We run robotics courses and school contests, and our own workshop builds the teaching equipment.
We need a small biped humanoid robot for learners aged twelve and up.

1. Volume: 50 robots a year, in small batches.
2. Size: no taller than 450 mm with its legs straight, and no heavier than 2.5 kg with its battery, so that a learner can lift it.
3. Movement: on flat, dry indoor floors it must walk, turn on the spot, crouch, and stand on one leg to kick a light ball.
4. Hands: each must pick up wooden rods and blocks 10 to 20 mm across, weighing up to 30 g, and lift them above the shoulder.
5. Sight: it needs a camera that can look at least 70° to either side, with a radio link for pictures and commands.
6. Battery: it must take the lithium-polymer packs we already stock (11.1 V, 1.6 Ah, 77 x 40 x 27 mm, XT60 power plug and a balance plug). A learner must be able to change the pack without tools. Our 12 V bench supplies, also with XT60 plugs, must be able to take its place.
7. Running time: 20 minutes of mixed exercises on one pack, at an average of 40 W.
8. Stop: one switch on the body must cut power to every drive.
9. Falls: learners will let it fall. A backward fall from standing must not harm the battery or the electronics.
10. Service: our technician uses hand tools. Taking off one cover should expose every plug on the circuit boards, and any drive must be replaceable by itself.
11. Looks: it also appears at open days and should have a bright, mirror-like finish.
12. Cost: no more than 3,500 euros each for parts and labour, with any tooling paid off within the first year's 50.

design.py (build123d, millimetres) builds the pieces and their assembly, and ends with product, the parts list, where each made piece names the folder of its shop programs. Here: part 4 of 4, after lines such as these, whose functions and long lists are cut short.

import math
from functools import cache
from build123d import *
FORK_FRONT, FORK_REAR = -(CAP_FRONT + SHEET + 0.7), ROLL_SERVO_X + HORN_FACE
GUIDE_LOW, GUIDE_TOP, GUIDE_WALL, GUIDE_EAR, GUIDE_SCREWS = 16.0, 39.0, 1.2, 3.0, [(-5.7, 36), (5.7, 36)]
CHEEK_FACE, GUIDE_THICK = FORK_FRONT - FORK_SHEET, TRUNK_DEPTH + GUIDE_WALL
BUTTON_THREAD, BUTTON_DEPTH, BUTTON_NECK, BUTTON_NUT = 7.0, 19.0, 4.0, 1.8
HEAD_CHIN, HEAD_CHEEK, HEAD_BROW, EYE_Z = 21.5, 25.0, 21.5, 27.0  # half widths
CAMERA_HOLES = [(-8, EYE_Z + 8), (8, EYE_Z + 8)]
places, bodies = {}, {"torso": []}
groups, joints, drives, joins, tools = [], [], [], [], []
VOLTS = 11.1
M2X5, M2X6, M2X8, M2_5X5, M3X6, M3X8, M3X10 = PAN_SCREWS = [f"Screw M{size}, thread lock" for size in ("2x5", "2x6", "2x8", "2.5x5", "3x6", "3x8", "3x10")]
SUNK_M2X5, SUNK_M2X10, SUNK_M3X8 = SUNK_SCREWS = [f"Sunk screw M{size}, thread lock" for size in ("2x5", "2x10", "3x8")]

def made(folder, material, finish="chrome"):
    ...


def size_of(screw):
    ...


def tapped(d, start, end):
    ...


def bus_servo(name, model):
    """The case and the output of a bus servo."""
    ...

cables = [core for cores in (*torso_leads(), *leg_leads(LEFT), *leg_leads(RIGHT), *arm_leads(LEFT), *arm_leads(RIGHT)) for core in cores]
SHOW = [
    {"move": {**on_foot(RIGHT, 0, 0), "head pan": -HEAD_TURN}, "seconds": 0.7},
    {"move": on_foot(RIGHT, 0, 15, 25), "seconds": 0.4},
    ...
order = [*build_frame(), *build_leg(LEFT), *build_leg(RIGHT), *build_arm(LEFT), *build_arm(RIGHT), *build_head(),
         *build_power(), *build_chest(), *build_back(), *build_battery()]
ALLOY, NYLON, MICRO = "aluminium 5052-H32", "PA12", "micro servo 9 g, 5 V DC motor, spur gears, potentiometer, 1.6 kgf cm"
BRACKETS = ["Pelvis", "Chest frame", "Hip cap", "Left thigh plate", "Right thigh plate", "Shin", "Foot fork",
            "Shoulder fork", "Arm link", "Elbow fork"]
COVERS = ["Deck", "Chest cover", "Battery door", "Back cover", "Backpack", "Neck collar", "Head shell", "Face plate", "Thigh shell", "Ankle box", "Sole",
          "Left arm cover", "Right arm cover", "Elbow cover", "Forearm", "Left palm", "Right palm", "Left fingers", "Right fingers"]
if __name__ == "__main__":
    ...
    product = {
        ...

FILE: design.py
        "pieces": {
            **{name: made(name.lower().replace(" ", "_"), ALLOY) for name in BRACKETS},
            **{name: made(name.lower().replace(" ", "_"), NYLON) for name in COVERS},  # their chrome is a mirror lacquer, not plating
            "Hip yoke": {**made("hip_yoke", ALLOY), "threads": [tapped(2, (CHEEK_FACE, y, z), (FORK_FRONT, y, z)) for y, z in GUIDE_SCREWS]},
            "Trunk guide": made("trunk_guide", NYLON, "white plastic"),
            "Ankle cap": made("ankle_cap", ALLOY, "black paint"),
            "Horn spacer": made("horn_spacer", "aluminium 6061-T6"),
            "Thumb pad": made("thumb_pad", "rubber NR", "black rubber"),
            "Sole pad": made("sole_pad", "rubber NR", "black rubber"),
            "Battery foam": made("battery_foam", "foam", "black foam"),
            "Short bush": made("short_bush", "acetal (POM)", "light grey plastic"),
            "Long bush": made("long_bush", "acetal (POM)", "light grey plastic"),
            "Power board": made("power_board", "FR4", "green"),
            "Controller board": made("controller_board", "FR4", "green"),
            **bus_servo("Leg servo", "AX-18A, 1.8 N m"),
            **bus_servo("Bus servo", "AX-12A, 1.5 N m"),
            "Micro servo case": {"bought": MICRO, "material": "ABS", "finish": "blue plastic", "grams": 8},
            "Micro servo horn": {"bought": MICRO, "material": "acetal (POM)", "finish": "white plastic", "grams": 1, "threads": [tapped(2, (0, 0, 0), (0, 0, -5))]},
            # Listed with a protection board. A plain hobby pack of this size has none, so the stocked packs have to be checked for one.
            "Battery": {"bought": "lithium-polymer battery 3S 11.1 V 1.6 Ah 20C with protection board and thermistor", "finish": "blue plastic", "grams": 125},
            "Battery plug": {"bought": "XT60 plug and socket, keyed, 60 A, soldered on the leads", "material": "PA6", "finish": "yellow plastic", "grams": 7},
            "Main fuse": {"bought": "mini blade fuse 30 A with crimped receptacles, in an insulating sleeve", "material": "PA6", "finish": "black plastic", "grams": 4},
            "Balance plug": {"bought": "JST XH plug, four ways, on the pack's balance lead", "material": "PA6", "finish": "white plastic", "grams": 0.5},
            "Belly plug": {"bought": "JST SM plug and socket, six ways, keyed and latched, 3 A", "material": "PA6", "finish": "black plastic", "grams": 2},
            "Switch": {"bought": "SWITCH rocker"},
            "Button": {"bought": "momentary push button switch, M7 x 0.75 bush, 1 A", "material": "ABS", "finish": "black plastic", "grams": 2,
                       "threads": [{**tapped(BUTTON_THREAD, (0, 0, 3), (0, 0, -BUTTON_NECK)), "male": True}]},
            "Button nut": {"bought": "panel nut M7 x 0.75, 10 across flats", "material": "brass C360", "finish": "chrome", "threads": [tapped(BUTTON_THREAD, (0, 0, 0), (0, 0, BUTTON_NUT))]},
            "Lamp": {"bought": "LED 3", "finish": "green plastic"},
            "Computer": {"bought": "single-board computer 65 x 30 with USB and Wi-Fi, 5 V 2 W", "material": "FR4", "finish": "green", "grams": 11},
            "Computer plug": {"bought": "crimp housing 2.54, seven ways, one blanked as the key, 3 A", "material": "PBT-GF30", "finish": "black plastic", "grams": 1},
            "Webcam": {"bought": "pocket webcam, USB 5 V 0.5 W", "material": "ABS", "finish": "black plastic", "grams": 12,
                       "threads": [tapped(2, (0, y, z - EYE_Z), (-5, y, z - EYE_Z)) for y, z in CAMERA_HOLES]},
            "Grommet": {"bought": "cable grommet, bore 4, rim 9.5, for a 6.4 hole in sheet to 1.6", "material": "rubber EPDM", "finish": "black rubber"},
            "Knuckle pin": {"bought": "ISO2338 2x6"},
            "Clinch nut": {"bought": "CLINCH M3"},
            "Standoff": {"bought": "STANDOFF M2.5x6"},
            "Long standoff": {"bought": "STANDOFF M3x18"},
            "Short insert": {"bought": "INSERT M3x4"},
            "Long insert": {"bought": "INSERT M3x6"},
            "Thumb screw": {"bought": "knurled thumb screw DIN 653 M3x6", "material": "stainless steel 303", "finish": "stainless steel 303",
                            "threads": [{**tapped(3, (0, 0, 0), (0, 0, -6)), "male": True}]},
            **{name: {"bought": f"ISO7045 {size_of(name)}"} for name in [*PAN_SCREWS, "Screw M2x6"]},
            **{name: {"bought": f"ISO10642 {size_of(name)}", "finish": "zinc steel"} for name in SUNK_SCREWS},
            **{f"Tapping screw {length}": {"bought": f"TAPPING 2.2x{length}"} for length in (6.5, 9.5)},
        },
        "bodies": bodies,
        "joins": joins,
        "joints": joints,
        "drives": drives,
        "tools": tools,
        "balances": True,
        "cables": cables,
        "order": groups + order,
        "show": SHOW,
        "spec": {"grams": 2100, "size": [None, None, 395], "volts": VOLTS, "watts": 40, "run_hours": 0.33,
                 "loads": [{"joint": drive["joint"], "newton_metres": drive["peak"]} for drive in drives]},
    }
